**Product**
A six-axis robot arm on a pedestal, carrying a laser scanning head.

**Who needs it and why**
Metalworking plants mark, clean and texture parts that are too large or awkward to bring to a fixed laser. They want the laser brought to the part.

**Performance**
- Payload: 60 kg, laser head included, with its centre of mass up to 150 mm in front of the tool flange and 100 mm off the flange's axis
- Reach: 2.05 m from the swing axis to the wrist centre
- Swing: a full turn (±180°) with no blind sector
- Forearm roll and tool turn: ±360° each, with the process lines fitted
- Short moves between jobs: 150°/s on the three main axes, 225°/s on the wrist axes
- Repeatability: 0.1 mm
- Scan field: 250 × 250 mm with the arm at rest

**Size and mass**
- At most 650 kg with pedestal and head
- Foot, with its plugs in, within 850 × 700 mm

**Surroundings**
- Laser fume, metal dust and splashes; motors, gears and electronics protected to IP67
- Unmachined concrete floor, M16 anchors

**Must connect to**
- Tool flange to ISO 9409-1-100-6-M8
- 1064 nm fibre laser with QBH plug; XY2-100 scan commands
- Cabinet with 400 V motor inverters and 24 V
- 6 bar air in 8 mm tube; 75 mm fume extraction

**Service**
- The wrist can be exchanged on site as a unit
- Each axis's brake can be released at the robot
- The arm still knows its position after the supply has been off

**Business**
- 200 a year
- Middle-priced industrial machine: cost matters, but accuracy and uptime come first
- Processes and suppliers are open

**Design reasoning**

**What 60 kg asks of each axis**

1. **Load cases.** I put the flange 135 mm from the wrist centre. The load's centre is then √(285² + 100²) = 302 mm from it. Roll and bend must hold 60 × 9.81 × 0.302 = 178 Nm, and turn 60 × 9.81 × 0.1 = 59 Nm. With the arm stretched out level, the payload alone asks 60 × 9.81 × 1.278 = 752 Nm of the elbow and 60 × 9.81 × 2.178 = 1,282 Nm of the shoulder.

**Reaching all round from a small foot**

2. **A jointed arm, not a gantry.** A gantry over the same working circle would span 4.1 m, and could not stand on an 850 × 700 mm foot. The links give 175 + 900 + √(960² + 175²) = 2,051 mm.

3. **A swing stop that tips.** A fixed 24 mm pin at 212.5 mm radius, against a lug at least 14 mm wide, would cost (12 + 7)/212.5 rad, or 5°, at each end. The pin therefore pivots 17° either way, and meets a buffer about a degree past ±180°. Beyond that it lies on the iron of its slot.

4. **Swing motor off the axis.** A motor on the axis would block the shortest way for the cables. It stands 120 mm to the side and drives a hollow reducer through gears of 25 and 95 teeth. A tube of 65 mm bore is left in the middle.

**Drives**

5. **Cycloidal reducers with their own main bearings** carry the links, so the large joints need no separate bearing pairs. The tilting moments they may bear must still be had from their maker. The spur and bevel meshes all lie on the motor side, where the reducers divide their play by 31 or more. Rated torque is motor × ratio × efficiency (0.85, wrist 0.8), or the reducer's own limit.

| Axis | Payload asks | Ratio | Rated | Peak |
|---|---|---|---|---|
| Swing | acceleration only | 133 | 1,350 Nm | 3,800 Nm |
| Shoulder | 1,282 Nm | 184 | 3,720 Nm | 7,500 Nm |
| Elbow | 752 Nm | 144 | 1,225 Nm | 3,060 Nm |
| Roll | 178 Nm | 85 | 210 Nm | 520 Nm |
| Bend | 178 Nm | 98 | 250 Nm | 540 Nm |
| Turn | 59 Nm | 57 | 122 Nm | 244 Nm |

   The elbow is the tight one. With the arm's own weight I estimate 1,530 Nm or more at full reach. That is above its rating and about half its peak. Before release the elbow needs a reducer rated above that load, at about 170 to 1: this motor then gives 12 × 170 × 0.85 = 1,734 Nm, and the brief's 150°/s asks 150/6 × 170 = 4,250 rpm of it. The larger reducer adds weight at the end of the lower arm, so the shoulder's load has to be worked out again.

6. **Wrist motors above the elbow.** Two 3.8 kg motors at the wrist would add 2 × 3.8 × 9.81 × 0.976 = 73 Nm to that same elbow. Instead, a 12 mm shaft runs inside a 28 mm tube through the forearm. At full axis speed they turn at about 2,460 and 2,920 rpm. Two needle bushes steady the shaft inside the tube; I estimate whirling at 5,500 rpm, still to be tested. The price is a differential wrist: the controller must turn motors 5 and 6 along with the axes before them.

**Stiff below, light above**

7. **Lower arm in ductile iron.** It stands beside the frame, so the payload also twists it: 60 × 9.81 × (0.243 + 0.302) = 321 Nm at the elbow end, with the wrist bent sideways. A closed eight-sided box with 10 mm walls suits that. It tapers from 260 to 184 mm wide. Eighteen M12 screws on a 275 mm circle hold it to the shoulder reducer; at peak each must resist 7,500/(18 × 0.1375) = 3.0 kN of slip. The twelve that hold the reducer to the frame, on a 200 mm circle, bear 7,500/(12 × 0.1) = 6.3 kN; the preload for that has to be worked out.

8. **Forearm.** Arm housing, cone and wrist castings are aluminium A356, because the elbow lifts them. The tube is ductile iron, with its bearing seat and seal track ground directly on it. At the front bearing the payload's 60 × 9.81 × 0.958 = 564 Nm acts on a 95/68 mm ring (62,000 mm³), which gives 9 MPa. Ductile iron yields at some 250 MPa, so stiffness governs, not strength.

9. **Pedestal.** Four 200 mm steel channels and a 20 mm plate give the arm a drilled and tapped seat on rough concrete. Gussets stand beside the screws and anchors.

**Keeping the optics in line**

10. **A cradle carries, an enclosure seals.** Hanging the head by its cast box would put the extraction hose's pull through 6 mm walls. Four aluminium plates take that load; the fibre conduit and the head cable still pull on the lid. Dowels locate each joint from the flange to the scanner block. The lens is screwed into that block, so a dirty cover glass comes off without disturbing it.

11. **Collimator outside.** It lies above the lid, so on the head the fibre makes one quarter turn of 100 mm radius and its plug passes through no hole. It is more exposed to fume there.

**Cables and hoses**

12. **Inside:** six motor leads, six resolver leads and two air lines pass the swing axis. Their squared diameters sum to 1,325 mm² against 61² in the grommets, so they fill 36%.

13. **Outside:** fibre conduit, head cable and air lines slide in holders. One loop serves the roll and another the turn. The second gives about 1.9 m from the forearm's holder to the head's clamp, and I estimate that 400° of turn needs 1.55 m. The grey extraction hose stretches and slides in two rings.

**Making 200 a year**

- Large housings: sand castings, which give hollow shapes with modest tooling. Machined faces get extra stock, generally 3 mm, and walls lean for the pattern.
- Plates: laser-cut, then drilled or tapped.
- Spur gears: turned, hobbed, case-hardened and ground.
- Elbow motor hood: injection-moulded polycarbonate. At 200 a year its mould weighs heavily on each piece.
- Bought: motors, reducers, bearings, seals, ground bevel pairs, lens, scanner motors, fibre optics, hose parts.

**Assembly and service**

1. Weld the pedestal and screw on its plate.
2. Join frame, swing reducer and base on the bench; draw the harness through, close the base's floor round it, then set the unit down.
3. Fit the swing stop and motor 1.
4. Screw the shoulder and elbow reducers to the lower arm, hang it on the frame, and fit motor 2.
5. Build cone, tube and wrist as one unit. Eight M8 screws join it to the arm housing, and the same eight release it for exchange. The three wrist motors follow.
6. Hang the upper arm; its screws go in through the opening for motor 3. Then fit that motor and its hood.
7. Draw the harness on through the arm, fit the boards and connector plate, and fill the oil. Then fit the head, hoses and outer cables.

**Check against the brief**

- Payload 60 kg: **missed for continuous holding at full reach** (elbow about 1,530 Nm against 1,225 rated); within peak. Roll, bend and turn hold their payload moments. For the arm's own weight, 3,720 − 1,282 = 2,438 Nm are left at the shoulder and 210 − 178 = 32 Nm at the roll; whether that is enough must be calculated before release.
- Reach: met, 2,051 mm.
- Swing: met by the joint and its stop, ±180°; with the outer lines fitted, to be tested.
- Roll and turn: the joints allow ±400°; with lines fitted, to be tested.
- Speed: met for short moves, 175°/s and at least 250°/s. The shoulder motor comes nearest its limit, with 175/6 × 184 = 5,367 rpm of 6,000. Full torque and top speed are not held together for long.
- Repeatability: to be tested.
- Scan field: met by calculation for mirrors and lens, but not with the nozzle as set. Mirrors at ±11° turn the beam ±22°; 2 × 420 × 0.384 = 322 mm. The extraction nozzle, as set, ends about 50 mm from the lens's axis and must be bent aside for the full field; if that is forgotten, the beam can set its plastic alight. Before release it must be fixed beyond the mirrors' reach; how well it draws fume from there is to be tested.
- Mass: met by estimate, 425 + 118 + 35 = 578 kg, before the larger elbow reducer.
- Foot: met, 746 × 590 mm with plugs.
- Floor: eight 18 mm holes take the M16 anchors. Their pull, and the packing under the channels on rough concrete, are still to be worked out.
- IP67: to be tested. The rear cover over the wrist motors has no seal yet and needs a gasket.
- Connections: met, except for the extraction: the hose is 70 mm across and needs a sleeve at a 75 mm pipe. The head also needs ±15 V from the laser's cabinet.
- Wrist exchange: met, eight screws at the cone, once the oil is drained and the outer lines are off.
- Brake release: met, six buttons on the base, with 24 V present.
- Position memory: met by a battery that keeps the turn counts; its life is to be tested.
- Cost: not costed.

Three changes needed before release are not in the model yet: it still has the elbow reducer at 144 to 1, the extraction nozzle within the mirrors' reach and the rear cover without a seal.

Other weak spots: the cone's lower wall may keep a shrinkage void, so first castings must be cut open. Milled edges of the large castings need deburring by hand. Plates and housings of the head that are reamed together must stay in sets.

design.py (build123d, millimetres) builds the pieces and their assembly, and ends with product, the parts list, where each made piece names the folder of its shop programs. Its other words: bodies: what moves as one, the first standing still; joins: how the copies of a body hold; joints: a tree, each at 0 in the pose drawn; stops: copies that meet at the end of a range; couples: gears, screws, belts and cables; followers: pushed along until they touch; cables: drawn only; order: each copy with the way it comes from, and how far; show: about six seconds of the product at work; stands: false if it is held, hung or bolted down; mounted: what a wall, door or bench holds; pushed: stays until it is moved on; yearly: how many are made in a year; spec: the ratings, loads, sizes and flows of such a product; turn: leaves its place by turning; drives: what moves each axis; tools: tool points with their payload; tolerances: datums, sizes and fits that matter, by piece. Part 1 of 6:

FILE: design.py
"""Six-axis industrial robot, 60 kg at 2.05 m, with a laser scanning head, on a pedestal."""
import math
from collections import namedtuple
from functools import cache

from build123d import *


# Each link is drawn with x forward, y to the robot's left and z up. A spot names the two
# coordinates across an axis: (y, z) across X, (x, z) across Y, (x, y) across Z.

# ---- Axes and pose ----
SHOULDER_X, SHOULDER_Z = 175, 495
LOWER_ARM, ELBOW_OFFSET, FOREARM, WRIST = 900, 175, 960, 135
SHOULDER, ELBOW = (SHOULDER_X, SHOULDER_Z), (0, LOWER_ARM)
POSE = (7.5, 7.5, -23, 0, 105.5, 9.5)
RANGES = ((-180, 180), (-90, 150), (-180, 75), (-400, 400), (-125, 120), (-400, 400))
SPEEDS = (175, 175, 175, 250, 250, 360)

# ---- Shop sizes ----
STOCK = 3  # on cast faces that are machined
LEAD_IN = 0.5
EDGE_BREAK = 0.4  # round plates that are too large to tumble
PRESS = 0.01  # oversize of shafts in bearings and keyed hubs, k5 to m5
TIGHT = 0.06  # oversize of seats that hold by their fit alone
SLIP = 0.05  # play of pilots
SLOT_PLAY = 2  # a pilot or one dowel centres a joint; its other dowels stand in slots that point there, this much longer than wide
END_FLOAT = 0.5  # behind the free bearing of a shaft
LONG_FLOAT = 2  # each way at the rear bearings of the two long shafts, for the forearm's lengths and its warmth
END_PLAY = 0.1  # between the two bearings of a cross shaft
SHIM_T = 0.5  # behind each bevel gear; picked from 0.1 to 1 for a backlash of 0.05 to 0.1
MARK_D, MARK_DEPTH = 4, 2  # two drilled marks stand side by side when an axis is at zero
CORD, GROOVE_W, GROOVE_DEPTH = 2, 2.7, 1.5  # O-rings in face grooves, squeezed by a quarter
GASKET_T, GASKET_GAP = 1, 0.8  # flat gaskets, squeezed by a fifth
CENTRE = (0, 0)
PITCH = {3: 0.5, 4: 0.7, 5: 0.8, 6: 1, 8: 1.25, 10: 1.5, 12: 1.75, 16: 2}
TAP_DRILL = {3: 2.5, 4: 3.3, 5: 4.2, 6: 5, 8: 6.8, 10: 8.5, 12: 10.2, 16: 14}
PLUG_PITCH = {8: 1, 12: 1.5, 16: 1.5, 20: 1.5}
CLEAR = {3: 3.4, 4: 4.5, 5: 5.5, 6: 6.6, 8: 9, 10: 11, 12: 13.5, 16: 18.5}
CAP_HEAD = {3: (5.5, 2.5), 4: (7, 3), 5: (8.5, 4), 6: (10, 5), 8: (13, 6), 10: (16, 8), 12: (18, 10), 16: (24, 14)}  # ISO 4762
WASHER = {8: (8.4, 16, 1.6), 10: (10.5, 20, 2), 12: (13, 24, 2.5), 16: (17, 30, 3)}  # ISO 7089
KEYWAY = {3: (3, 1.8, 1.4), 6: (6, 3.5, 2.8), 8: (7, 4, 3.3)}  # DIN 6885: height, shaft depth, hub depth
BEARINGS = {"6800": (10, 19, 5), "HK1312": (10, 19, 12), "6900": (10, 22, 6), "6805": (25, 37, 7), "6810": (50, 65, 7), "6814": (70, 90, 10), "6919": (95, 130, 18)}
NEEDLE_RING_L = 12.5  # inner ring IR 10 x 13 of the HK1312
SWING_SEAL, BEND_SEAL, TURN_SEAL, WRIST_SEAL = (71.85, 85, 8), (25, 37, 7), (12, 18, 3), (28, 35, 4)  # ground track (h11), bore, width
OIL_PORT, PORT_RING = 8, 10  # ways for the oil through the carriers, and their O-rings


def polar(radius, angle, about=CENTRE):
    return about[0] + radius * math.cos(math.radians(angle)), about[1] + radius * math.sin(math.radians(angle))


def bolt_circle(diameter, count, start=0, about=CENTRE):
    return [polar(diameter / 2, start + 360 * k / count, about) for k in range(count)]


def both(spots):
    """Each spot and its twin on the other side of the first coordinate's zero."""
    return [(side * u, v) for u, v in spots for side in (-1, 1)]


# ---- Servo motors with brake, resolver and shaft seal; flanges IEC 60072 FF165, and the 80 mm servo frame ----
# They are wound for speed: the axes at full speed ask 3900, 5400 and 4200 rpm of motors 1 to 3, and 3500, 4100 and 3400 rpm of motors 4 to 6.
Motor = namedtuple("Motor", "square corner length cap pilot circle screw flange shaft reach key brake kg lead stator name")
Stator = namedtuple("Stator", "outside bore stack head")  # the laminations, and the height of the winding's heads
MAIN_MOTOR = Motor(150, 12, 190, 22, 130, 165, 10, 14, 24, 50, 8, 16, 14, 13, Stator(120, 72, 89, 15),
                   "AC servo motor 400 V, 12 N m at 10 A, 8.5 N m at 4500 rpm (4 kW), 5000 rpm at most, with resolver and 24 V brake 16 N m")
# The shoulder's motor has ten poles and tooth coils, whose thin yoke and low heads leave a large air gap: its 24 N m ask 14 kPa there
SHOULDER_MOTOR = MAIN_MOTOR._replace(length=230, cap=42, brake=32, kg=23, lead=20, stator=Stator(138, 90, 132, 12),
                                     name="AC servo motor 400 V, 24 N m at 24 A, 11 N m at 5400 rpm (6.2 kW), 6000 rpm at most, with resolver and 24 V brake 32 N m")
WRIST_MOTOR = Motor(80, 12, 130, 18, 70, 90, 6, 8, 19, 40, 6, 4, 3.8, 9, Stator(64, 38.4, 67, 8),
                    "AC servo motor 400 V, 3.2 N m at 3 A, 2.4 N m at 4500 rpm (1.1 kW), 5500 rpm at most, with resolver and 24 V brake 4 N m")
RATING_PLATE = (64, 144)

# ---- Cycloidal reducers with their own main bearings and lip seals, flanged to the robot maker's order; lengths count from the carrier's face ----
Reducer = namedtuple("Reducer", "body flange_d flange_from flange_to length carrier case_screw case_holes carrier_screw carrier_holes bore ratio kg name "
                     "ports dowel dowels spigot seat", defaults=((), 0, (), 0, 0))  # seat: of carrier screws that pass through the carrier
REDUCER_1 = Reducer(300, 347, 55, 77, 102, 250, 10, bolt_circle(324, 16, 11.25), 12, bolt_circle(200, 12, 15), 100, 35, 46,
                    "hollow cycloidal reducer with centre gear, flange 347, 35 to 1, 1960 N m", ports=[(0, 112)])
REDUCER_2 = Reducer(250, 295, 74, 102, 120, 226, 12, bolt_circle(275, 18), 12,
                    [polar(100, flat + a) for flat in (0, 90, 180, 270) for a in (-15, 0, 15)], 44, 184, 40, "cycloidal reducer, flange 295, 184 to 1, 3720 N m",
                    ports=[polar(103, 62), polar(103, -62)])
REDUCER_3 = Reducer(168, 204, 46, 68, 82, 140, 8, bolt_circle(187, 20, 90)[1:], 10, bolt_circle(100, 12, 15), 40, 144, 13,
                    "cycloidal reducer, flange 204, 144 to 1, 1225 N m", dowel=10, dowels=bolt_circle(116, 4))
REDUCER_4 = Reducer(134, 164, 34, 46, 62, 104, 6, bolt_circle(151, 12, 15), 8, bolt_circle(76, 8, 22.5), 46, 31, 5.5,
                    "hollow cycloidal reducer with centre gear, flange 164, 31 to 1, 245 N m", spigot=60, seat=45)
REDUCER_5 = Reducer(134, 186, 38, 50, 58, 104, 6, bolt_circle(172, 8), 6, bolt_circle(86, 12, 15), 34, 70, 5,
                    "cycloidal reducer, flange 186, 70 to 1, 270 N m", dowel=8, dowels=bolt_circle(86, 2, 90), spigot=66, seat=39)
REDUCER_6 = Reducer(100, 125, 9, 19, 43, 92, 5, bolt_circle(113, 8, 22.5), 6, bolt_circle(78, 6, 30), 20, 41, 2.3,
                    "flat cycloidal reducer, flange 125, 41 to 1, 122 N m")
SPIGOT_L = 3

# ---- Pedestal ----
CHANNEL_H, CHANNEL_W, CHANNEL_T = 200, 75, 10
PLATE_L, PLATE_W, PLATE_T, PLATE_X = 660, 590, 20, 20
FRAME_L, FRAME_W = PLATE_L - 10, PLATE_W - 10
RAIL_HOLE, RAIL_HOLE_OUT, ANCHOR_D = 180, 45, 18
GUSSET_T, GUSSET_AT = 8, RAIL_HOLE - 28  # a web between the flanges beside each screw and anchor

# ---- Base ----
SKIRT_R, SKIRT_FROM, SKIRT_TO, BASE_TOP, WELL_R = 229, 8, 85, 131, 180
FOOT_ANGLES, FOOT_R, FOOT_HALF, FOOT_H, RIB_T = (0, 128, -128), 280, 56, 38, 14
FOOT_HOLES = [polar(side * 21, a + 90, polar(257, a)) for a in FOOT_ANGLES for side in (-1, 1)]
GUIDE_HOLES, GUIDE_D, GUIDE_DEPTH = [polar(232, a) for a in FOOT_ANGLES[1:]], 16, 20
DECK_UNDER, DECK_TOP, DECK_BORE = 32, 58, 110
BOX_X, BOX_HALF, BOX_TOP, PANEL_T = -325, 115, 168, 3
EARTH, EARTH_X, AIR_PORTS, AIR_PORT_Y = (0, 88), -191, [(-280, 50), (-250, 50)], BOX_HALF - 3
PANEL_HOLES = both([(102, 30), (101, 146), (40, 157), (40, 19)])
STOP_X, STOP_Z, STOP_D, STOP_TOP, STOP_WALL, STOP_BUFFER_Z = 212.5, 128, 24, 228, 200, 160
STOP_CHEEK, STOP_SLOT, STOP_BLOCK_TOP = 55, 31, 184
STOP_TILT, STOP_BUFFER_TIP, PIVOT_D = 17, 24.9, 12  # the pin tips over, and meets a buffer a degree past the swing's range
STOP_FOOT_SLOT = 15.5  # a degree further it lies on the iron at both ends of its slot, which spares the pivot
STOP_LUG_HALF, STOP_LUG_FROM, STOP_LUG_TO = (7, 20), STOP_TOP - 20, 262  # the frame's lug is a wedge that lies along the tipped pin
DRAIN, DRAIN_Y = (0, 45), SKIRT_R - 4  # of the swing's oil
# The well's floor is milled 2 under the reducer's turning case beside the pilot, and 6 under it in a gutter that drains through the deck
WELL_FLOOR, GUTTER, GUTTER_Z, GUTTER_HOLE = DECK_TOP + 3, (266, 320), DECK_TOP - 1, 16
GUTTER_HOLES = bolt_circle(sum(GUTTER) / 2, 4, 45)
# The harness leaves the box through a split rubber block, which the floor cover squeezes: it seals the box and takes pull and twist off the sockets
FLOOR_Z, FLOOR_T, FLOOR_X, FLOOR_HALF = SKIRT_FROM + 3, 5, (-284, -168), 92
FLOOR_HOLES = [(x, y) for y, x in both([(82, -274), (82, -228), (82, -184), (28, -274)])]
WAY_X, WAY_HALF, ENTRY_X, ENTRY_HALF, ENTRY_R, ENTRY_TOP, ENTRY_SQUEEZE = (-262, -138), 61, (-197, -172), 71, 9, FLOOR_Z + 28, 1.5
ENTRY_PEGS, ENTRY_PEG_D, ENTRY_PEG_TOP = [(-180, -22), (-180, 22)], 12, ENTRY_TOP + 10
RESOLVER_LEAD, AIR_LINE = 6, 8
POWER_LEADS = [motor.lead for motor in (MAIN_MOTOR, SHOULDER_MOTOR, MAIN_MOTOR, *[WRIST_MOTOR] * 3)]
POWER_ENTRIES = [(33, 20), (14, 24), (-5, 20), (-18, 19), (-30, 19), (-42, 19)]
RESOLVER_ENTRIES, AIR_ENTRIES = [(46, 31), (46, 19), (-5, 32), (-18, 31), (-30, 31), (-42, 31)], [(-54, 19), (-54, 31)]

# ---- Frame ----
FRAME_FOOT = DECK_TOP + REDUCER_1.flange_to
TURRET_R, FOOT_RING_R, TURRET_TOP, RING_R = 164, 176, 294, 183
RING_FROM, RING_TO = -62, 33
CHIN_ROWS = [(205, 150, 60, 60), (240, 205, 92, 86), (268, 276, 84, 66), (310, 304, 68, 42), (365, 324, 58, 29), (430, 340, 55, 26)]  # height, front, right, left
CARRIER_2_Y, MOTOR_2_Y, MOTOR_1_Z = 2, 96, 285
Gear = namedtuple("Gear", "module teeth shift", defaults=(0,))
BACKLASH = 0.025  # of the module, on each gear; every mesh lies ahead of a reducer, which divides its play by 31 or more
PINION_1, CENTRE_GEAR, MOTOR_1_ANGLE = Gear(2, 25), Gear(2, 95), 135
PINION_1_Z, PINION_1_W = MOTOR_1_Z - MAIN_MOTOR.reach, 24
SWING_SEAL_Z = PINION_1_Z + 22 - SWING_SEAL[2]
CABLE_TUBE_D, CABLE_TUBE_BORE, CABLE_TUBE_FROM, CABLE_TUBE_TO = 70, 65, DECK_TOP + 5, 282
Damper = namedtuple("Damper", "d length stud stud_length")
SHOULDER_DAMPER, ELBOW_DAMPER, DAMPER_GAP = Damper(50, 50, 10, 16), Damper(40, 35, 8, 12), 2.5  # the gap is left at the end of the range
DAMPER_2_R, DAMPER_2_Y, DAMPER_LUG_HALF = 178, -98, 25
DAMPER_3_Y, ELBOW_SWEEP_Y, ELBOW_SWEEP_R = -138, -161, 130  # the room that the arm housing sweeps
ELBOW_LUG_FRONT, ELBOW_LUG_TOP, ELBOW_LUG_SLANT = 113, 122, 42  # the arm housing's lug, from axis 3


def between(a, b):
    return a.module * (a.teeth + b.teeth) / 2


MOTOR_1 = polar(between(PINION_1, CENTRE_GEAR), MOTOR_1_ANGLE)
SWING_FILLER, SWING_FILLER_Z = (-75, -60), TURRET_TOP - 5
CHIN_HOLE, CHIN_HOLE_X = (-16, 325), 310

# ---- Lower arm: height, half width, half width of the outer face, then y of the inner face, the shoulder of the bevel and the outer face ----
ARM_ROWS = [(0, 130, 60, -128, -200, -232), (170, 122, 57, -131, -214, -246), (340, 112, 54, -141, -228, -260),
            (520, 101, 50, -159, -241, -272), (720, 93, 46, -181, -254, -283), (LOWER_ARM, 92, 45, -196, -262, -290)]
ARM_WALL = 10
ARM_FACE_2 = CARRIER_2_Y - REDUCER_2.flange_to
CARRIER_3_Y = -122
ARM_FACE_3 = CARRIER_3_Y - REDUCER_3.flange_to
ARM_ENTRY_Z, ARM_ENTRY_D, ARM_PLUG_Z, ARM_PLUG_D, ARM_PLUG_Y = 86, 62, 852, 40, -288
ARM_ENTRY_Y, TIE_MOUNT, TIE_MOUNT_X, TIE_MOUNT_T = -236, (-184, 322), 115, 6
ARM_EXIT, ARM_EXIT_D, ARM_EXIT_X = (-222, 740), 45, -95
ARM_HOLDERS = [(150, -250), (770, -302)]  # height, face
ARM_SCREWS = [(both([(42, 198)]), -246), (both([(38, 509)]), -270), (both([(34, 749)]), -283)]  # screws that close the threads for equipment: spots, face

# ---- Arm housing and cone; spots count from the forearm's line ----
HOUSING_REAR, HOUSING_FRONT, COVER_END, CONE_END = -105, 115, -181, 330
HOUSING_HALF, HOUSING_LOW, HOUSING_TOP = 110, -95, 157
MOTOR_3_Y, ELBOW_WALL_Y, COLLAR_Y, COLLAR_R = 0, -100, -152, 114
MOTOR_WALL, GEAR_FLOOR = 40, 50
ELBOW_PLUG, ELBOW_PLUG_X = (-48, -ELBOW_OFFSET), -94  # fills with the forearm hanging and drains with it raised
COVER_HOLES = both([(102, -40), (102, 100), (45, 149), (45, -87)])
CONE_HOLES, CONE_SEAT = both([(93, 84), (95, -27), (56, 137), (62, -74)]), 150
CONE_ROWS = [(HOUSING_FRONT - STOCK, 108, -93, 155, 32, 40), (145, 106, -92, 152, 40, 47), (178, 103, -91, 144, 62, 72),
             (215, 98, -89, 124, 82, 92), (270, 91, -87, 100, 85, 89), (CONE_END + STOCK, 84, -84, 84, 82, 82)]  # x, half width, bottom, top, corner radii
CONE_DOWELS = both([(96, 30)])
SIDE_HOLES, SIDE_PLUG = [(-55, 109), (-58, 31), (67, 109)], (64, -14)
HOUSING_RING = (44, 70)  # holder of the grey hose
ROLL_GEAR, SHAFT_WHEEL, WRIST_PINION = Gear(1.5, 82), Gear(1.5, 42), Gear(1.5, 30)
WRIST_MESHES = [(ROLL_GEAR, 118), (SHAFT_WHEEL, 209), (SHAFT_WHEEL, -29)]  # each wheel, and the angle at which its motor stands
WRIST_MOTORS = MOTOR_4, MOTOR_5, MOTOR_6 = [polar(between(wheel, WRIST_PINION), angle) for wheel, angle in WRIST_MESHES]
PINIONS_FROM, PINIONS_TO, SPUR_W, ROLL_GEAR_X = 54, 80, 12, 83
CARRIER_4_X, FRONT_BEARING_X, SEAL_X, SEAL_D, SEAL_W = 186, 295, 317, 100, 12
CONE_FLOOR = CARRIER_4_X - REDUCER_4.flange_from
MOTOR_COVER_HALF, MOTOR_COVER_BEVEL, MOTOR_COVER_FROM, MOTOR_COVER_TO = 98, 43, 4, 219
MOTOR_COVER_WALL, MOTOR_COVER_DRAFT, MOTOR_COVER_TOP, MOTOR_COVER_SLOT = 3, 1, 70, 88
MOTOR_COVER_TOP_LEAN, MOTOR_COVER_SLOT_LEAN = 2, 3  # the edges of both openings run at 3 degrees or more to the pull, for the mould's shut-offs
MOTOR_COVER_HOLES, MOTOR_COVER_THREAD = both([polar(65, -30), polar(65, 30)]), 10  # M5, in the motor's rear shield
BRACKET_Z, BRACKET_HOLES = -80, [(250, 0), (295, 0)]

# ---- Forearm tube: x, half width, bevel, corner radius ----
TUBE_ROWS = [(333, 82, 48, 80), (350, 74, 43, 70), (375, 67, 38, 52), (420, 63, 34, 24),
             (675, 56, 29, 22), (700, 58, 25, 20), (722, 66, 14, 14), (738, 68, 10, 10)]
TUBE_FROM, TUBE_TO, TUBE_BORE = CARRIER_4_X, 752, 54
WRIST_HOLES, WRIST_DOWEL, WRIST_PILOT, WRIST_SEAT = both([(50, 50), (50, -50)]), (0, 55), 80, -186
POST_Y, POST_HOLES, POST_Z, POST_T = 66, [(395, 0), (425, 0)], 128, 8

# ---- Wrist; lengths count from the wrist centre ----
WRIST_FROM = TUBE_TO - FOREARM
BARREL_R, COVER_Y, CHEEK_Y, FAR_Y, FAR_COVER_Y = 103, -110, 42, 70, 85
WRIST_PAD, WRIST_PAD_Y = (-128, 0), -85
CORE_R, CORE_Y, NECK_HALF, BEND_SEAT = 39, 40, 25, -68
WRIST_SEAL_X = BEND_SEAT + 0.5
PRESS_BORE, CAP_X, CAP_W = 30, 32, 4  # the way by which a press reaches the first two bevel gears, and its cap
BARREL_Y = -CORE_Y - REDUCER_5.flange_from
FLANGE_D, FLANGE_T = 125, 12
FLANGE_HOLES, FLANGE_RECESS, FLANGE_DOWEL = bolt_circle(100, 6), 63, polar(50, 90)  # ISO 9409-1-100-6-M8
NOSE_FROM, NOSE_TO = 74, WRIST - FLANGE_T - REDUCER_6.flange_to
Mitre = namedtuple("Mitre", "module teeth face bore hub back")
BEND_MITRE, TURN_MITRE = Mitre(1.5, 30, 8, 25, 32, 36), Mitre(1.5, 18, 6, 10, 16, 22)
SIDE_GEAR, SIDE_X = Gear(1.5, 32), 63
IDLER_ANGLE = math.degrees(math.acos(SIDE_X / 2 / between(SIDE_GEAR, SIDE_GEAR)))
IDLER = polar(between(SIDE_GEAR, SIDE_GEAR), IDLER_ANGLE)
GEAR_Y, SLEEVE_D, SUPPORT_Y, SUPPORT_FLOAT = 56, 30, 46, 0.7
TRUNNION_HOLES, CARTRIDGE_HOLES, CARTRIDGE_Y, CARTRIDGE_COLLAR = bolt_circle(39, 4, 45), bolt_circle(39, 2, 90), 52, 48
FAR_HOLES, FAR_DOWELS = bolt_circle(184, 6, 30), [(-92, 0), polar(92, -60)]
RIM_PLUGS, RIM_PLUG_Y = (67, 105), 57  # angles of two plugged threads on the far cheek's rim
BEND_MARK_ANGLE = 174
BEND_TUBE_FROM, BEND_TUBE_TO, TURN_SHAFT_FROM, MITRE_FRONT = 68, FOREARM - 18, 45, 11
# Each of the wrist's three gear rooms has two ports: grease is pumped in at one until it comes fresh from the other
BEVEL_PORT, SIDE_PORTS, NOSE_PORT, NOSE_WALL = (0, 4), [(-28, 0), polar(21, -45, (SIDE_X, 0))], (SIDE_X + 5, -3), 21

# ---- Laser head; lengths count from the flange's middle, z up ----
ADAPTER_T, CRADLE_T, SIDE_T, CRADLE_HALF = 18, 15, 12, 130
CRADLE_REAR, CRADLE_FRONT, CRADLE_LOW, TOP_REAR, TOP_FRONT = -300, 345, -314, -88, 150
TOP_SCREWS, BOTTOM_SCREWS, SPARE_HOLES = (-65, 0, 65, 130), (-280, -185, -90, 105, 262, 325), [(324, -234), (324, -256)]
TOP_DOWELS, BOTTOM_DOWELS, ADAPTER_DOWELS = (-32, 98), (-232, 293), bolt_circle(100, 2, 30)
HEAD_FLOOR = CRADLE_LOW + CRADLE_T
HEAD_REAR, HEAD_FRONT, HEAD_HALF, HEAD_SEAM, HEAD_TOP, HEAD_WALL = -230, 338, 104, -183, -122, 6
HEAD_FEET = [(x, y) for x in (-185, 40, 295) for y in (-75, 75)]
LID_HOLES = [(x, y) for x in (HEAD_REAR + 12, 90, HEAD_FRONT - 12) for y in (12 - HEAD_HALF, HEAD_HALF - 12)]
BENCH_Z = HEAD_FLOOR + 12
LENS, GUARD, GUARD_H = (205, 0), 140, 40
LENS_NECK, LENS_D, GLASS_D = 96, 125, 126  # the beam stays within 59 of the lens's axis with both mirrors at their ends
LENS_THREAD, LENS_PITCH, LENS_THREAD_L, LENS_RELIEF = 85, 1, 6, 2  # M85x1, the usual mount of f-theta lenses
GUARD_HOLES = bolt_circle(160, 4, 45, LENS)
BEAM_Y, BEAM_Z, GALVO_D, COLLIMATOR_D, BEAM_TUBE_D = 17, -260, 28, 32, 20
# The collimator lies in the open above the lid, its QBH socket looking forward. The conduit makes one quarter turn and is clamped in line with the socket,
# so that it can lie flat as the head turns under the forearm. The clamp is hinged: the plug passes through no hole
CONDUIT, CONDUIT_D, FIBRE_R = (188, 58), 28, 100
FIBRE_LINE, FIBRE_SOCKET_X = (CONDUIT[1], HEAD_TOP + 21), -90
PLUG_D, PLUG_L, PLUG_NOSE_D, PLUG_NOSE_L = 28, 105, 15, 42  # QBH
BAYONET_PIN, BAYONET_REACH, BAYONET_DEPTH = 3, 11, 8
CONDUIT_CLAMP, LID_SEAT = (CONDUIT[0] - FIBRE_R - 13, CONDUIT[1]), HEAD_TOP - 2
HEAD_CABLE = 10
HEAD_CABLE_Y = -(CONDUIT_D + HEAD_CABLE) / 2  # it is tied to the conduit's right side
ARCH = [(70, 85, 262, -15, 12), (155, 70, 207, -10, 52), (196, 60, 110, -10, 82), (194, 58, 35, 0, 96)]  # the conduit over the wrist: place, heading and dip
TIE_W, TIE_T = 7.6, 1.8
FOLD_X, FOLD_FOOT_T = HEAD_REAR - 22, 8  # the collimator's two folding mirrors stand behind the enclosure
FOLD_HOLES = [(FOLD_X, -14), (FOLD_X, 88)]
BEAM_PORT, BEAM_PORT_X = BEAM_TUBE_D + 4, HEAD_REAR + 4
HEAD_SOCKET, HEAD_SOCKET_D = (240, -10), 26
HEAD_SOCKET_HOLES = bolt_circle(HEAD_SOCKET_D + 14, 4, 45, HEAD_SOCKET)
BLOCK_X, BLOCK_Y, BLOCK_TOP = (145, 265), (-55, 65), -208
BLOCK_HOLES, BLOCK_DOWELS = [(x, y) for x in (155, 255) for y in (-45, 55)], [(155, -30), (255, 31)]
KNIFE_T, KNIFE_W, KNIFE_INLET = 12, 130, (18, 32)
KNIFE = (LENS[0] + (GUARD + KNIFE_T) / 2 + 1, LENS[1])
KNIFE_HOLES = [(0, -40), (0, 40)]
CARDS, CARD_HOLE = [(-20, -45), (-120, -45)], 42
LAMP = (42, -156)
DUCT, DUCT_X, DUCT_T, DUCT_HOLES = (-215, -215), -130, 12, (-270, -165)
CRADLE_RING = (-200, DUCT[1])  # holder of the grey hose
HOSE_R, HOSE_WALL, HOSE_PITCH, HOSE_START = 39, 2.5, 43, -45
HOSE_WAYS = [(-1, 6), (-3, 14), (-8, 30), (-15, 47), (-28, 63), (-58, 76), (-125, 76), (-156, 65), (-172, 58), (179, 48), (171, 41),
             (162, 36), (155, 30), (148, 23), (128, 27), (106, 35), (81, 36), (56, 38), (40, 38), (30, 40), (16, 36), (-2, 23)]  # heading and dip of each segment, then of the nozzle

# ---- Boards and sockets on the connector plate ----
BOARD_T, STANDOFF = 1.6, 10
BRAKE_BOARD, BRAKE_BOARD_AT = (110, 44), (-30, 122)
MEASURE_BOARD, MEASURE_BOARD_AT = (110, 62), (-30, 64)
BUTTONS, BUTTON_HOLE = [(16 * k - 40, 8) for k in range(6)], 10
BRAKE_PLUGS, LINK_PLUG, PLUG_H = [(-34, -14), (12, -14)], (46, 0), 9
RESOLVER_PLUGS = [(15 * k - 37.5, 22) for k in range(6)]
POWER_SOCKET, SIGNAL_SOCKET = (60, 68), (60, 128)

# ---- Where the links stand ----
ON_BASE = Pos(0, 0, CHANNEL_H + PLATE_T) * Rot(0, 0, -90)
ON_FRAME = ON_BASE * Rot(0, 0, POSE[0])
ON_ARM = ON_FRAME * Pos(SHOULDER_X, 0, SHOULDER_Z) * Rot(0, POSE[1], 0)
ON_ELBOW = ON_ARM * Pos(0, 0, LOWER_ARM) * Rot(0, POSE[2], 0)
ON_HOUSING = ON_ELBOW * Pos(0, 0, ELBOW_OFFSET)
ON_TUBE = ON_HOUSING * Rot(POSE[3], 0, 0)
ON_WRIST = ON_TUBE * Pos(FOREARM, 0, 0)
ON_TILT = ON_WRIST * Rot(0, POSE[4], 0)
ON_FLANGE = ON_TILT * Rot(POSE[5], 0, 0)
ON_HEAD = ON_FLANGE * Pos(WRIST, 0, 0) * Rot(0, -90, 0)
AXIS_3 = (0, -ELBOW_OFFSET)


# ---- Sketches and bodies along an axis ----
def point(axis, spot, level):
    u, v = spot[:2]
    return Vector({"X": (level, u, v), "Y": (u, level, v), "Z": (u, v, level)}[axis[-1]])


def sign(side):
    return -1 if side[0] == "-" else 1


def facing(side, level=0, spot=CENTRE, turn=0):
    """The plane at that level which looks toward side, its x turned about the axis."""
    return Plane(point(side, spot, level), point(side, polar(1, turn), 0), point(side, CENTRE, sign(side)))


def outline(axis, level, corners):
    """A closed outline through corners (u, v) or (u, v, radius)."""
    spots, ends = [point(axis, c, level) for c in corners], []
    for k, (corner, p) in enumerate(zip(corners, spots)):
        if len(corner) == 2:
            ends.append((p, None, p))
            continue
        a, b = (spots[k - 1] - p).normalized(), (spots[(k + 1) % len(spots)] - p).normalized()
        half, r = math.radians(a.get_angle(b)) / 2, corner[2]
        ends.append((p + a * r / math.tan(half), p + (a + b).normalized() * (r / math.sin(half) - r), p + b * r / math.tan(half)))
    edges = []
    for (start, middle, end), following in zip(ends, ends[1:] + ends[:1]):
        edges += [Edge.make_three_point_arc(start, middle, end)] if middle else []
        edges.append(Edge.make_line(end, following[0]))
    return Wire(edges)


def oblong(u0, u1, v0, v1, radius=0):
    return [(u, v, radius) if radius else (u, v) for u, v in ((u0, v0), (u1, v0), (u1, v1), (u0, v1))]


def octagon(half_u, half_v, bevel, radius, about=CENTRE):
    quarter = [(half_u, half_v - bevel), (half_u - bevel, half_v)]
    half = quarter + [(-u, v) for u, v in quarter[::-1]]
    return [(about[0] + s * u, about[1] + s * v, radius) for s in (1, -1) for u, v in half]


def prism(axis, corners, start, end):
    return Solid.extrude(Face(outline(axis, start, corners)), point(axis, CENTRE, end - start))


def lofted(axis, sections, ruled=True):
    return Solid.make_loft([outline(axis, level, corners) for level, corners in sections], ruled)


def spun(axis, profile, spot=CENTRE):
    """A profile of (radius, level) or (radius, level, fillet), revolved about the axis through spot."""
    face = Face(outline("Y", 0, profile))
    return Solid.revolve(face, 360, Axis.Z).moved(facing(axis[-1], 0, spot, 17).location)


def rod(axis, diameter, start, end, spot=CENTRE):
    return Solid.make_cylinder(diameter / 2, abs(end - start), facing(axis[-1], min(start, end), spot))


def drafted_ends(start, end, half):
    """A block between two x that leans in from the parting at z = 0."""
    return prism("Y", [(start, 0), (start + half / 50, -half), (end - half / 50, -half), (end, 0), (end - half / 50, half), (start + half / 50, half)], -half, half)


def turned_about_z(solid, angle):
    return solid.rotate(Axis.Z, angle)


# ---- Machined features. side: where the tool comes from; top, bottom: levels along that axis;
# size: a diameter, or (length, width, turn, corner radius) of a pocket; cored: the opening that is already there; place: where a slanted one lies ----
Cut = namedtuple("Cut", "name kind side spots size top bottom cored island place", defaults=(0, 0, Location()))
POCKET_R = 11


def corner_radius(cut):
    return cut.size[1] / 2 if cut.kind == "keyway" else (*cut.size, POCKET_R)[3]


def tap_reach(cut):
    """The level to which a blind thread's core hole is drilled."""
    return cut.bottom - sign(cut.side) * 2 * PITCH[cut.size]


def removed_by(cut, spot):
    place, depth = cut.place * facing(cut.side, cut.top, spot).location, abs(cut.top - cut.bottom)
    if isinstance(cut.size, tuple):
        (length, width, turn), radius = cut.size[:3], corner_radius(cut) - 0.01 * (cut.kind == "keyway")
        return [turned_about_z(prism("Z", oblong(-length / 2, length / 2, -width / 2, width / 2, radius), -depth, 0), turn * sign(cut.side) * (-1 if "Y" in cut.side else 1)).moved(place)]
    r = cut.size / 2
    if cut.kind == "seat":
        return [spun("Z", [(0, -depth), (r, -depth), (r, -LEAD_IN), (r + LEAD_IN, 0), (0, 0)]).moved(place)]
    if cut.island:
        return [spun("Z", oblong(cut.island / 2, r, -depth, 0)).moved(place)]
    if cut.kind == "tap":
        core, reach = TAP_DRILL[cut.size] / 2, abs(cut.top - tap_reach(cut))
        return [spun("Z", [(0, -reach), (core, -reach), (core, -depth), (r, -depth), (r, 0), (0, 0)]).moved(place)]
    return [rod(cut.side, cut.size, cut.top, cut.bottom, spot).moved(cut.place)]


def machine(cuts):
    """Takes the features out of the part that is being built."""
    for cut in cuts:
        add([solid for spot in cut.spots for solid in removed_by(cut, spot)], mode=Mode.SUBTRACT)


def machined_casting(body, cores, cuts):
    with BuildPart() as casting:
        add(body)
        for core in cores:
            add(core, mode=Mode.SUBTRACT)
        machine(cuts)
    return casting.part


def zero_mark(side, spot, level):
    return Cut("zero mark", "spot", side, [spot], MARK_D, level + sign(side) * MARK_DEPTH, level - sign(side) * MARK_DEPTH)


def dowel_slot(side, spot, d, top, bottom, toward=CENTRE):
    turn = math.degrees(math.atan2(spot[1] - toward[1], spot[0] - toward[0]))
    return Cut("dowel slot", "keyway", side, [spot], (d + SLOT_PLAY, d, turn), top, bottom)


def motor_holes(motor, about, turn=0):
    return bolt_circle(motor.circle, 4, 45 + turn, about)


# ---- Pedestal ----
PLATE_HOLES = [(PLATE_X + a * RAIL_HOLE, b * (FRAME_W / 2 - CHANNEL_W + RAIL_HOLE_OUT)) for a in (-1, 1) for b in (-1, 1)]
PLATE_HOLES += [(PLATE_X + a * (FRAME_L / 2 - CHANNEL_W + RAIL_HOLE_OUT), b * RAIL_HOLE) for a in (-1, 1) for b in (-1, 1)]
RAIL_CUTS = [Cut(name, "drill", side, [(RAIL_HOLE_OUT, y) for y in (-RAIL_HOLE, RAIL_HOLE)], d, sign(side) * CHANNEL_H / 2, sign(side) * (CHANNEL_H / 2 - CHANNEL_T))
             for name, side, d in (("pedestal screws", "+Z", CLEAR[12]), ("floor anchors", "-Z", ANCHOR_D))]


def make_rail(length):
    """A mitred channel along y, its back on x = 0 and its flanges outward."""
    with BuildPart() as rail:
        with BuildSketch(Plane.XZ):
            Rectangle(CHANNEL_W, CHANNEL_H, align=(Align.MIN, Align.CENTER))
            with Locations((CHANNEL_T, 0)):
                Rectangle(CHANNEL_W, CHANNEL_H - 2 * CHANNEL_T, align=(Align.MIN, Align.CENTER), mode=Mode.SUBTRACT)
        extrude(amount=length / 2, both=True)
        with BuildSketch():
            Polygon((0, CHANNEL_W - length / 2), (CHANNEL_W, -length / 2), (CHANNEL_W, length / 2), (0, length / 2 - CHANNEL_W), align=None)
        extrude(amount=CHANNEL_H, both=True, mode=Mode.INTERSECT)
        machine(RAIL_CUTS)
    return rail.part


def make_long_rail():
    return make_rail(FRAME_L)


def make_cross_rail():
    return make_rail(FRAME_W)


# ---- Base ----
@cache
def base_body():
    with BuildPart() as base:
        add(spun("Z", [(0, SKIRT_FROM), (SKIRT_R, SKIRT_FROM), (SKIRT_R - 3, SKIRT_TO + 5, 24), (WELL_R + 14, BASE_TOP, 10), (0, BASE_TOP)]))
        add(lofted("Z", [(z, oblong(BOX_X - STOCK - 3 + 0.8 * k, -150, k - BOX_HALF, BOX_HALF - k, 6)) for z, k in ((SKIRT_FROM, 0), (BOX_TOP - 8, 3.5), (BOX_TOP - 2, 5.5), (BOX_TOP, 9))]))
        for angle in FOOT_ANGLES:
            add(turned_about_z(lofted("Z", [(z, oblong(200 + k, FOOT_R - k, k - FOOT_HALF, FOOT_HALF - k, 12)) for z, k in ((-STOCK, 0.4), (SKIRT_FROM, 0), (FOOT_H + 2, 1))]), angle))
            for middle in (RIB_T / 2 + 2 - FOOT_HALF, FOOT_HALF - 2 - RIB_T / 2):
                top, reach = (150, 234) if angle == 0 else (122, 200)
                add(turned_about_z(lofted("Z", [(z, oblong(186, x, middle - h, middle + h, 4)) for z, x, h in ((FOOT_H, FOOT_R - 8, RIB_T / 2), (top, reach, RIB_T / 2 - 2.5))]), angle))
        add(lofted("Z", [(z, oblong(170, 238 - k, k - STOP_CHEEK - 6, STOP_CHEEK + 6 - k, 6)) for z, k in ((SKIRT_FROM, 0), (STOP_BLOCK_TOP - 6, 3.5), (STOP_BLOCK_TOP, 8))]))  # block of the stop pin
        add(spun("Z", [(0, DECK_TOP + 5), (WELL_R - 3, DECK_TOP + 5, 8), (WELL_R + 2, 200), (0, 200)]), mode=Mode.SUBTRACT)  # well of the reducer
        add(lofted("Z", [(z, oblong(STOP_WALL + k, 270, k - STOP_SLOT, STOP_SLOT - k, 9)) for z, k in ((STOP_Z + 1, 4), (190, 2))]), mode=Mode.SUBTRACT)
    return base.part


@cache
def base_cores():
    with BuildPart() as core:
        add(spun("Z", [(0, -25), (215, -25), (216, SKIRT_FROM), (214, SKIRT_TO, 14), (192, 118, 4), (191, DECK_UNDER - STOCK, 8), (DECK_BORE / 2, DECK_UNDER - STOCK, 14),
                       (DECK_BORE / 2 - 2, DECK_TOP + 30), (0, DECK_TOP + 30)]))
        add(prism("Y", oblong(DRAIN[0] - 13, DRAIN[0] + 13, DRAIN[1] - 14, DRAIN[1] + 14, 10), WELL_R, SKIRT_R), mode=Mode.SUBTRACT)  # bridge for the oil drain
        add(prism("Z", oblong(BOX_X, -100, 3 - BOX_HALF, BOX_HALF - 3), SKIRT_FROM, BOX_TOP) - rod("Z", 2 * WELL_R - 16, 0, 200), mode=Mode.SUBTRACT)  # the box's floor and walls run in to the well
        with BuildPart() as room:
            add(prism("X", oblong(12 - BOX_HALF, BOX_HALF - 12, SKIRT_FROM + 9, BOX_TOP - 10, 12), BOX_X + 16, -150))
            add(prism("X", oblong(23 - BOX_HALF, BOX_HALF - 23, SKIRT_FROM + 20, BOX_TOP - 20, 6), BOX_X - 40, BOX_X + 17))
            add(rod("Z", 2 * WELL_R + 26, 0, 200), mode=Mode.SUBTRACT)
        add(lofted("Z", [(z, oblong(WAY_X[0] + k, -150, k + STOCK - WAY_HALF, WAY_HALF - STOCK - k, 10)) for z, k in ((-25, 1), (SKIRT_FROM, 0), (DECK_UNDER, 1))]))  # way of the harness
    return [core.part]


BASE_CUTS = [
    Cut("sole of the front foot", "face", "-Z", [(238, 0)], (125, 125, 90), -STOCK, 0),
    Cut("soles of the rear feet", "face", "-Z", [polar(238, a) for a in FOOT_ANGLES[1:]], (140, 125, 0), -STOCK, 0),
    Cut("seats of the carrier screws", "spot", "-Z", REDUCER_1.carrier_holes, 22, DECK_UNDER - STOCK - 1, DECK_UNDER),
    Cut("carrier screws", "drill", "-Z", REDUCER_1.carrier_holes, CLEAR[12], DECK_UNDER, DECK_TOP + 5),
    Cut("base bolts", "drill", "-Z", FOOT_HOLES, CLEAR[16], 0, FOOT_H + 3),
    Cut("round guide hole", "ream", "-Z", GUIDE_HOLES[:1], GUIDE_D + SLIP, 0, GUIDE_DEPTH),
    dowel_slot("-Z", GUIDE_HOLES[1], GUIDE_D + SLIP, 0, GUIDE_DEPTH, GUIDE_HOLES[0]),
    Cut("face of the floor cover", "pocket", "-Z", [(sum(FLOOR_X) / 2, 0)], (FLOOR_X[1] - FLOOR_X[0] + 6, 2 * FLOOR_HALF + 6, 0), SKIRT_FROM - 1, FLOOR_Z),
    Cut("way of the harness", "pocket", "-Z", [(sum(WAY_X) / 2, 0)], (WAY_X[1] - WAY_X[0] + 4, 2 * WAY_HALF, 0), SKIRT_FROM, ENTRY_TOP - 3),
    Cut("seat of the harness seal", "pocket", "-Z", [(sum(ENTRY_X) / 2, 0)], (2 * ENTRY_HALF, ENTRY_X[1] - ENTRY_X[0], 90, ENTRY_R), FLOOR_Z, ENTRY_TOP),
    Cut("pegs of the harness seal", "spot", "-Z", ENTRY_PEGS, ENTRY_PEG_D, ENTRY_TOP, ENTRY_PEG_TOP + 1),
    Cut("floor cover screws", "tap through", "-Z", FLOOR_HOLES, 4, FLOOR_Z, FLOOR_Z + 6),
    Cut("drains of the gutter", "drill", "-Z", GUTTER_HOLES, GUTTER_HOLE, DECK_UNDER - STOCK - 1, DECK_TOP),
    Cut("floor of the well", "pocket", "+Z", [CENTRE], GUTTER[0] + 4, DECK_TOP + 5, WELL_FLOOR, DECK_BORE - 6),
    Cut("seat of the carrier", "seat", "+Z", [CENTRE], REDUCER_1.carrier, WELL_FLOOR, DECK_TOP, DECK_BORE - 6),
    Cut("gutter", "pocket", "+Z", [CENTRE], GUTTER[1], DECK_TOP + 5, GUTTER_Z, 0, GUTTER[0]),
    Cut("seats of the base washers", "spot", "+Z", FOOT_HOLES, 32, FOOT_H + 3, FOOT_H),
    Cut("slot of the stop pin", "pocket", "+Z", [(STOP_WALL + 28, 0)], (56, 2 * STOP_SLOT, 0), STOP_BLOCK_TOP, STOP_Z - 2),
    Cut("slot of the stop pin's foot", "pocket", "+Z", [(STOP_WALL + 28, 0)], (56, 2 * STOP_FOOT_SLOT, 0), STOP_Z - 2, STOP_Z - 18),
    Cut("oil port", "spot", "+Z", REDUCER_1.ports, OIL_PORT, DECK_TOP, DRAIN[1]),
    zero_mark("+Z", (0, WELL_R + 5), BASE_TOP),
    Cut("face of the connector plate", "face", "-X", [(0, 88)], (250, 190, 0), BOX_X - STOCK - 3, BOX_X),
    Cut("connector plate screws", "tap", "-X", PANEL_HOLES, 6, BOX_X, BOX_X + 10),
    Cut("seat of the earth lug", "spot", "-X", [EARTH], 18, EARTH_X - 3, EARTH_X),
    Cut("earth screw", "tap", "-X", [EARTH], 6, EARTH_X, EARTH_X + 8.5),
    Cut("seats of the air unions", "spot", "+Y", AIR_PORTS, 24, BOX_HALF, AIR_PORT_Y),
    Cut("air unions", "plug", "+Y", AIR_PORTS, 16, AIR_PORT_Y, BOX_HALF - 13),
    Cut("seat of the oil drain", "spot", "+Y", [DRAIN], 22, SKIRT_R, DRAIN_Y),
    Cut("oil drain", "plug", "+Y", [DRAIN], 12, DRAIN_Y, DRAIN_Y - 14),
    Cut("way of the oil drain", "spot", "+Y", [DRAIN], 10.5, DRAIN_Y, REDUCER_1.ports[0][1] - OIL_PORT),
    Cut("pivot of the stop pin", "tap through", "+X", [(0, STOP_Z)], 10, STOP_WALL, WELL_R - 2),
    *(Cut("seat of the buffer", "spot", side, [(STOP_X, STOP_BUFFER_Z)], 36, sign(side) * (STOP_CHEEK + 6), sign(side) * STOP_CHEEK) for side in ("-Y", "+Y")),
    *(Cut("buffer", "plug", side, [(STOP_X, STOP_BUFFER_Z)], 20, sign(side) * STOP_CHEEK, sign(side) * (STOP_SLOT - 6)) for side in ("-Y", "+Y")),
]


def make_base():
    return machined_casting(base_body(), base_cores(), BASE_CUTS)


# ---- Frame ----
def chin(wall):
    """The neck between turret and ring; with a wall, the room inside."""
    rows = CHIN_ROWS[1:-1] if wall else CHIN_ROWS
    return lofted("Z", [(z + wall / 2, [(40 + wall, -wall / 2), (48 + wall, wall - right, 18), (x - 12 - 2 * wall, 6 + wall - right, 28 - wall), (x - 2 * wall, -wall / 2),
                                        (x - 6 - 2 * wall, left - 4 - wall, 18 - wall / 2), (46 + wall, left - wall, 16 - wall / 2)]) for z, x, right, left in rows], bool(wall))


def stop_horn(inset):
    """The outline of the horn on the ring, against whose two ends the lower arm's dampers run."""
    face, tip = DAMPER_LUG_HALF + SHOULDER_DAMPER.length + DAMPER_GAP + inset, DAMPER_2_R + SHOULDER_DAMPER.d / 2 - inset
    end = [(125, face), (tip, face, 3), (tip, face + 18, 10), (120, 148 - 2 * inset, 60)]  # along the arm at the end of its range, and across it
    rear, front = ([(*polar(way * v, -q, polar(u, 90 - q, SHOULDER)), *radius) for u, v, *radius in end] for q, way in zip(RANGES[1], (-1, 1)))
    return rear + front[::-1]


@cache
def frame_body():
    with BuildPart() as frame:
        add(spun("Z", [(0, FRAME_FOOT - STOCK), (FOOT_RING_R, FRAME_FOOT - STOCK), (FOOT_RING_R - 1, 172, 6), (TURRET_R, 184, 12),
                       (TURRET_R - 3, TURRET_TOP + 6, 48), (0, TURRET_TOP + 6)]))
        add(lofted("Z", [(z, [(-120, -70), (-r - 4, 0), (-r, r, r / 2), (14, r - 2, r / 2), (20, 0)]) for z, r in ((205, 120), (258, 196), (TURRET_TOP + 6, 198))]))  # pod of motor 1
        add(prism("X", [(-220, 100), (220, 100), (220, TURRET_TOP - 6), (0, TURRET_TOP), (-220, TURRET_TOP - 6)], -250, 250), mode=Mode.INTERSECT)
        add(chin(0))
        add(spun("Y", [(0, RING_FROM), (RING_R - 2, RING_FROM, 3), (RING_R, 0), (RING_R - 1, RING_TO, 18), (0, RING_TO)], SHOULDER))
        add(lofted("Y", [(y, octagon(h, h, 12, 8, SHOULDER)) for y, h in ((RING_TO - 1, 81), (RING_TO + 5, 77), (MOTOR_2_Y + STOCK, 75))]))
        edge, root = STOP_LUG_HALF
        wedge = [(edge, STOP_LUG_FROM + 0.2), (root, STOP_LUG_FROM + (root - edge) / math.tan(math.radians(STOP_TILT)))]
        add(lofted("Y", [(y, oblong(abs(y) / 30 - STOP_X - 10, -150, low, STOP_LUG_TO - abs(y) / 30, 4))
                         for y, low in [(-y, low) for y, low in wedge[::-1]] + [(0, STOP_LUG_FROM)] + wedge]))  # lug for the stop pin
        add(lofted("Y", [(y, oblong(3 - STOP_WALL + k, -150, STOP_LUG_FROM - 3 + k, STOP_LUG_TO + 4 - k, 4)) for y, k in ((-root - 5, 1), (0, 0), (root + 5, 1))]))  # its root
        add(lofted("Y", [(y, stop_horn((DAMPER_2_Y - y) / 50)) for y in (DAMPER_2_Y - SHOULDER_DAMPER.d / 2, 0)]))
        add(spun("Y", [(0, -1), (151, -1, 6), (154, -130), (0, -130)], SHOULDER), mode=Mode.SUBTRACT)
    return frame.part


@cache
def frame_cores():
    with BuildPart() as gear_room:
        add(spun("Z", [(0, 95), (146, 95), (146, 170), (151, 186), (148, TURRET_TOP - 22, 30), (0, TURRET_TOP - 22)]))
        add(spun("Z", [(0, PINION_1_Z - 8), (34, PINION_1_Z - 8, 6), (60, 262), (60, TURRET_TOP - 14), (0, TURRET_TOP - 14)], MOTOR_1))
        add(chin(14) - rod("Y", 2 * RING_R, -100, 100, SHOULDER))
        add(spun("Z", oblong(140, 200, 95, FRAME_FOOT - STOCK)))
        add(spun("Z", oblong(180, 200, 100, 200)))
        add([spun("Z", [(0, 146), (20, 146, 8), (20, 199), (0, 199)], spot) & rod("Z", 398, 140, 200) for spot in bolt_circle(2 * TURRET_R + 42, 16)])  # scallops between the screw bosses
    return [gear_room.part, spun("Y", [(0, -30), (30, -30), (31, 0), (30, 22), (59, 22, 8), (58, MOTOR_2_Y + 30), (0, MOTOR_2_Y + 30)], SHOULDER)]


def about(spots, centre):
    return [(u + centre[0], v + centre[1]) for u, v in spots]


SHOULDER_PLUGS = about(REDUCER_2.ports, SHOULDER)  # the shoulder's oil is filled to the upper one and drained by the lower

FRAME_CUTS = [
    Cut("seat of carrier 2", "seat", "-Y", [SHOULDER], REDUCER_2.carrier, -1, CARRIER_2_Y, 58),
    Cut("carrier screws", "drill", "-Y", about(REDUCER_2.carrier_holes, SHOULDER), CLEAR[12], CARRIER_2_Y, RING_TO + 1),
    Cut("oil ports", "spot", "-Y", SHOULDER_PLUGS, OIL_PORT, CARRIER_2_Y, RING_TO - 18),
    Cut("face of motor 2", "face", "+Y", [SHOULDER], (170, 170, 0), MOTOR_2_Y + STOCK, MOTOR_2_Y),
    Cut("pilot of motor 2", "seat", "+Y", [SHOULDER], MAIN_MOTOR.pilot, MOTOR_2_Y, MOTOR_2_Y - 5, 114),
    Cut("screws of motor 2", "tap", "+Y", motor_holes(MAIN_MOTOR, SHOULDER), 10, MOTOR_2_Y, MOTOR_2_Y - 20),
    Cut("seats of the carrier screws", "spot", "+Y", about(REDUCER_2.carrier_holes, SHOULDER), 22, RING_TO + 1, RING_TO - STOCK),
    Cut("seats of the oil plugs", "spot", "+Y", SHOULDER_PLUGS, 19, RING_TO + 1, RING_TO - STOCK),
    Cut("oil plugs", "plug", "+Y", SHOULDER_PLUGS, 12, RING_TO - STOCK, RING_TO - 18),
    Cut("ways under the oil plugs", "spot", "+Y", SHOULDER_PLUGS, 10.5, RING_TO - STOCK, RING_TO - 25),
    zero_mark("+Y", (0, FRAME_FOOT + 5.5), FOOT_RING_R),
    zero_mark("+Z", (SHOULDER_X, RING_FROM + 7), SHOULDER_Z + RING_R - 2),
    Cut("thread for equipment", "tap", "+X", [CHIN_HOLE], 12, CHIN_HOLE_X, CHIN_HOLE_X - 18),
    Cut("foot", "face", "-Z", [CENTRE], 2 * FOOT_RING_R + 4, FRAME_FOOT - STOCK, FRAME_FOOT, 290),
    Cut("pilot of reducer 1", "seat", "-Z", [CENTRE], REDUCER_1.body, FRAME_FOOT, DECK_TOP + REDUCER_1.length + 2, 290),
    Cut("case screws", "tap", "-Z", REDUCER_1.case_holes, 10, FRAME_FOOT, FRAME_FOOT + 22),
    Cut("face of motor 1", "pocket", "+Z", [MOTOR_1], (156, 156, 45), TURRET_TOP + 1, MOTOR_1_Z),
    Cut("pilot of motor 1", "seat", "+Z", [MOTOR_1], MAIN_MOTOR.pilot, MOTOR_1_Z, MOTOR_1_Z - 7),
    Cut("screws of motor 1", "tap", "+Z", motor_holes(MAIN_MOTOR, MOTOR_1, 45), 10, MOTOR_1_Z, MOTOR_1_Z - 20),
    Cut("seat of the oil plug", "spot", "+Z", [SWING_FILLER], 22, SWING_FILLER_Z + 6, SWING_FILLER_Z),
    Cut("oil plug", "plug", "+Z", [SWING_FILLER], 12, SWING_FILLER_Z, SWING_FILLER_Z - 19),
    Cut("seat of the cable tube", "bore", "-Z", [CENTRE], CABLE_TUBE_D, TURRET_TOP - 23, CABLE_TUBE_TO),
    Cut("way of the harness", "pocket", "-Z", [CENTRE], CABLE_TUBE_BORE, CABLE_TUBE_TO, TURRET_TOP + 1),
]


def make_frame():
    return machined_casting(frame_body(), frame_cores(), FRAME_CUTS)


# ---- Lower arm ----
def arm_half_section(row, wall):
    z, half, flat, inner, shoulder, outer = row
    r, ridge = 16 - wall, (inner + shoulder) / 2 - 6
    return [(0, inner + 3 - wall), (half - 3 - wall, inner - wall, r), (half - wall, ridge, 20), (half - 2 - wall, shoulder + wall / 2, r), (flat - wall / 4, outer + wall, r), (0, outer - 2 + wall)]


def arm_beam(wall):
    """The eight-sided beam with its round ends; with a wall, the room inside."""
    halves = [arm_half_section(row, wall) for row in ARM_ROWS]
    with BuildPart() as beam:
        add(lofted("Z", [(row[0], half + [(-u, *rest) for u, *rest in half[-2:0:-1]]) for row, half in zip(ARM_ROWS, halves)], False))
        for z, half, way in ((0, halves[0], 1), (LOWER_ARM, halves[-1], -1)):
            revolve(Face(outline("Z", z, half)), Axis((0, 0, z), (0, way, 0)), 180)
        for (z, half, flat, inner, shoulder, outer), way in ((ARM_ROWS[0], -1), (ARM_ROWS[-1], 1)):  # the bevels are stepped down round the hubs
            step = spun("Y", [(flat + 2 - wall, outer - 20), (flat + 6 - wall, shoulder - 4 + wall, 5 + wall), (half + 20, shoulder + wall), (half + 20, outer - 20)], (0, z))
            end = prism("Y", [(-200, z + way * (1 - wall)), (0, z + way * (8 - wall)), (200, z + way * (1 - wall)), (200, z + way * 200), (-200, z + way * 200)], -400, 0)
            add(step & end, mode=Mode.SUBTRACT)
    return beam.part


def arm_hubs():
    """Centre, reducer, face and the depth of the pocket for the reducer's case."""
    return [(centre, unit, face, unit.length - unit.flange_to + 2) for centre, unit, face in ((CENTRE, REDUCER_2, ARM_FACE_2), (ELBOW, REDUCER_3, ARM_FACE_3))]


# The feet of the elbow's dampers, z along each: one meets the top of the arm housing's lug, the other its slanted underside
ELBOW_REACH = ELBOW_DAMPER.length + DAMPER_GAP
ELBOW_STOPS = [Pos(0, DAMPER_3_Y, LOWER_ARM) * Rot(0, RANGES[2][0], 0) * Pos(ELBOW_LUG_FRONT - ELBOW_DAMPER.d / 2, 0, ELBOW_LUG_TOP + ELBOW_REACH) * Rot(0, 180 - math.degrees(1 / 50), 0),
               Pos(0, DAMPER_3_Y, LOWER_ARM) * Rot(0, RANGES[2][1] - ELBOW_LUG_SLANT, 0) * Pos(ELBOW_SWEEP_R + 12, 0, -ELBOW_REACH)]


def elbow_rib():
    """The rib across the arm that carries both; rows of x, top, and the underside at its tip and at its root."""
    r = ELBOW_DAMPER.d / 2
    rear, inner, front = ((place * Pos(x, 0, 0)).position for place, x in ((ELBOW_STOPS[0], -r), (ELBOW_STOPS[1], -r - 1), (ELBOW_STOPS[1], r)))
    halves = [[(rear.X, rear.Z, rear.Z - 20, rear.Z - 44), (0, rear.Z - rear.X / 50, rear.Z - 23, rear.Z - 47)],
              [(0, inner.Z + 2, front.Z - 32, front.Z - 48), (inner.X, inner.Z, front.Z - 26, front.Z - 42), (front.X, front.Z, front.Z - 8, front.Z - 16)]]
    tip, root = DAMPER_3_Y + r + 1, -193
    return [lofted("X", [(x, [(tip - abs(x) / 50, low, 3), (tip - abs(x) / 50, top), (root + abs(x) / 50, top), (root + abs(x) / 50, foot, 3)]) for x, top, low, foot in rows]) for rows in halves]


@cache
def lower_arm_body():
    with BuildPart() as arm:
        add(arm_beam(0))
        for centre, unit, face, depth in arm_hubs():
            r = unit.flange_d / 2 + 2
            add(spun("Y", [(0, face + STOCK + 6), (r, face + STOCK - 1), (r, face - 32, 6), (r - 28, face - 50), (0, face - 50)], centre))
        for z, face in ARM_HOLDERS:
            add(spun("Y", [(0, face - STOCK), (14, face - 2), (22, face + 22), (0, face + 22)], (0, z)))
        r = SHOULDER_DAMPER.d / 2
        add(lofted("X", [(x, oblong(-140, DAMPER_2_Y + r + 1 - k, DAMPER_2_R - r - 1 + k, DAMPER_2_R + r + 1 - k, 4))
                         for x, k in ((-DAMPER_LUG_HALF, 0.6), (0, 0), (DAMPER_LUG_HALF, 0.6))]))  # lug for the shoulder's dampers
        add(elbow_rib())
        y, z = TIE_MOUNT
        add(lofted("X", [(x, oblong(y - h, y + h, z - h, z + h, 6)) for x, h in ((TIE_MOUNT_X - 9, 29), (TIE_MOUNT_X, 27))]))
        add(spun("X", [(0, ARM_EXIT_X), (29, ARM_EXIT_X), (31, ARM_EXIT_X + 10), (0, ARM_EXIT_X + 10)], ARM_EXIT))  # pad of the grommet
    return arm.part


@cache
def lower_arm_cores():
    with BuildPart() as core:
        add(arm_beam(ARM_WALL))
        for centre, unit, face, depth in arm_hubs():
            add(rod("Y", unit.flange_d + 4, face, face - depth - 14, centre), mode=Mode.SUBTRACT)
            r = unit.body / 2 - STOCK
            add(spun("Y", [(0, face + 30), (r, face + 26), (r, face - depth + STOCK), (r - 28, face - depth + STOCK), (r - 28, face - 50), (0, face - 50)], centre))
        add([rod("Y", 30, face, face + 26, (0, z)) for z, face in ARM_HOLDERS], mode=Mode.SUBTRACT)
        add(spun("Y", [(0, ELBOW_SWEEP_Y - 5), (ELBOW_SWEEP_R, ELBOW_SWEEP_Y, 3), (ELBOW_SWEEP_R, DAMPER_3_Y + 30), (0, DAMPER_3_Y + 34)], ELBOW))
        add(rod("Y", ARM_ENTRY_D - 2 * STOCK, -275, -200, (0, ARM_ENTRY_Z)))
        add(rod("Y", ARM_PLUG_D - 2 * STOCK, -320, -260, (0, ARM_PLUG_Z)))
        add(spun("X", [(0, -120), (ARM_EXIT_D / 2 - 1, -120), (ARM_EXIT_D / 2, ARM_EXIT_X + 0.5), (ARM_EXIT_D / 2, -60), (0, -60)], ARM_EXIT))
    return [core.part]
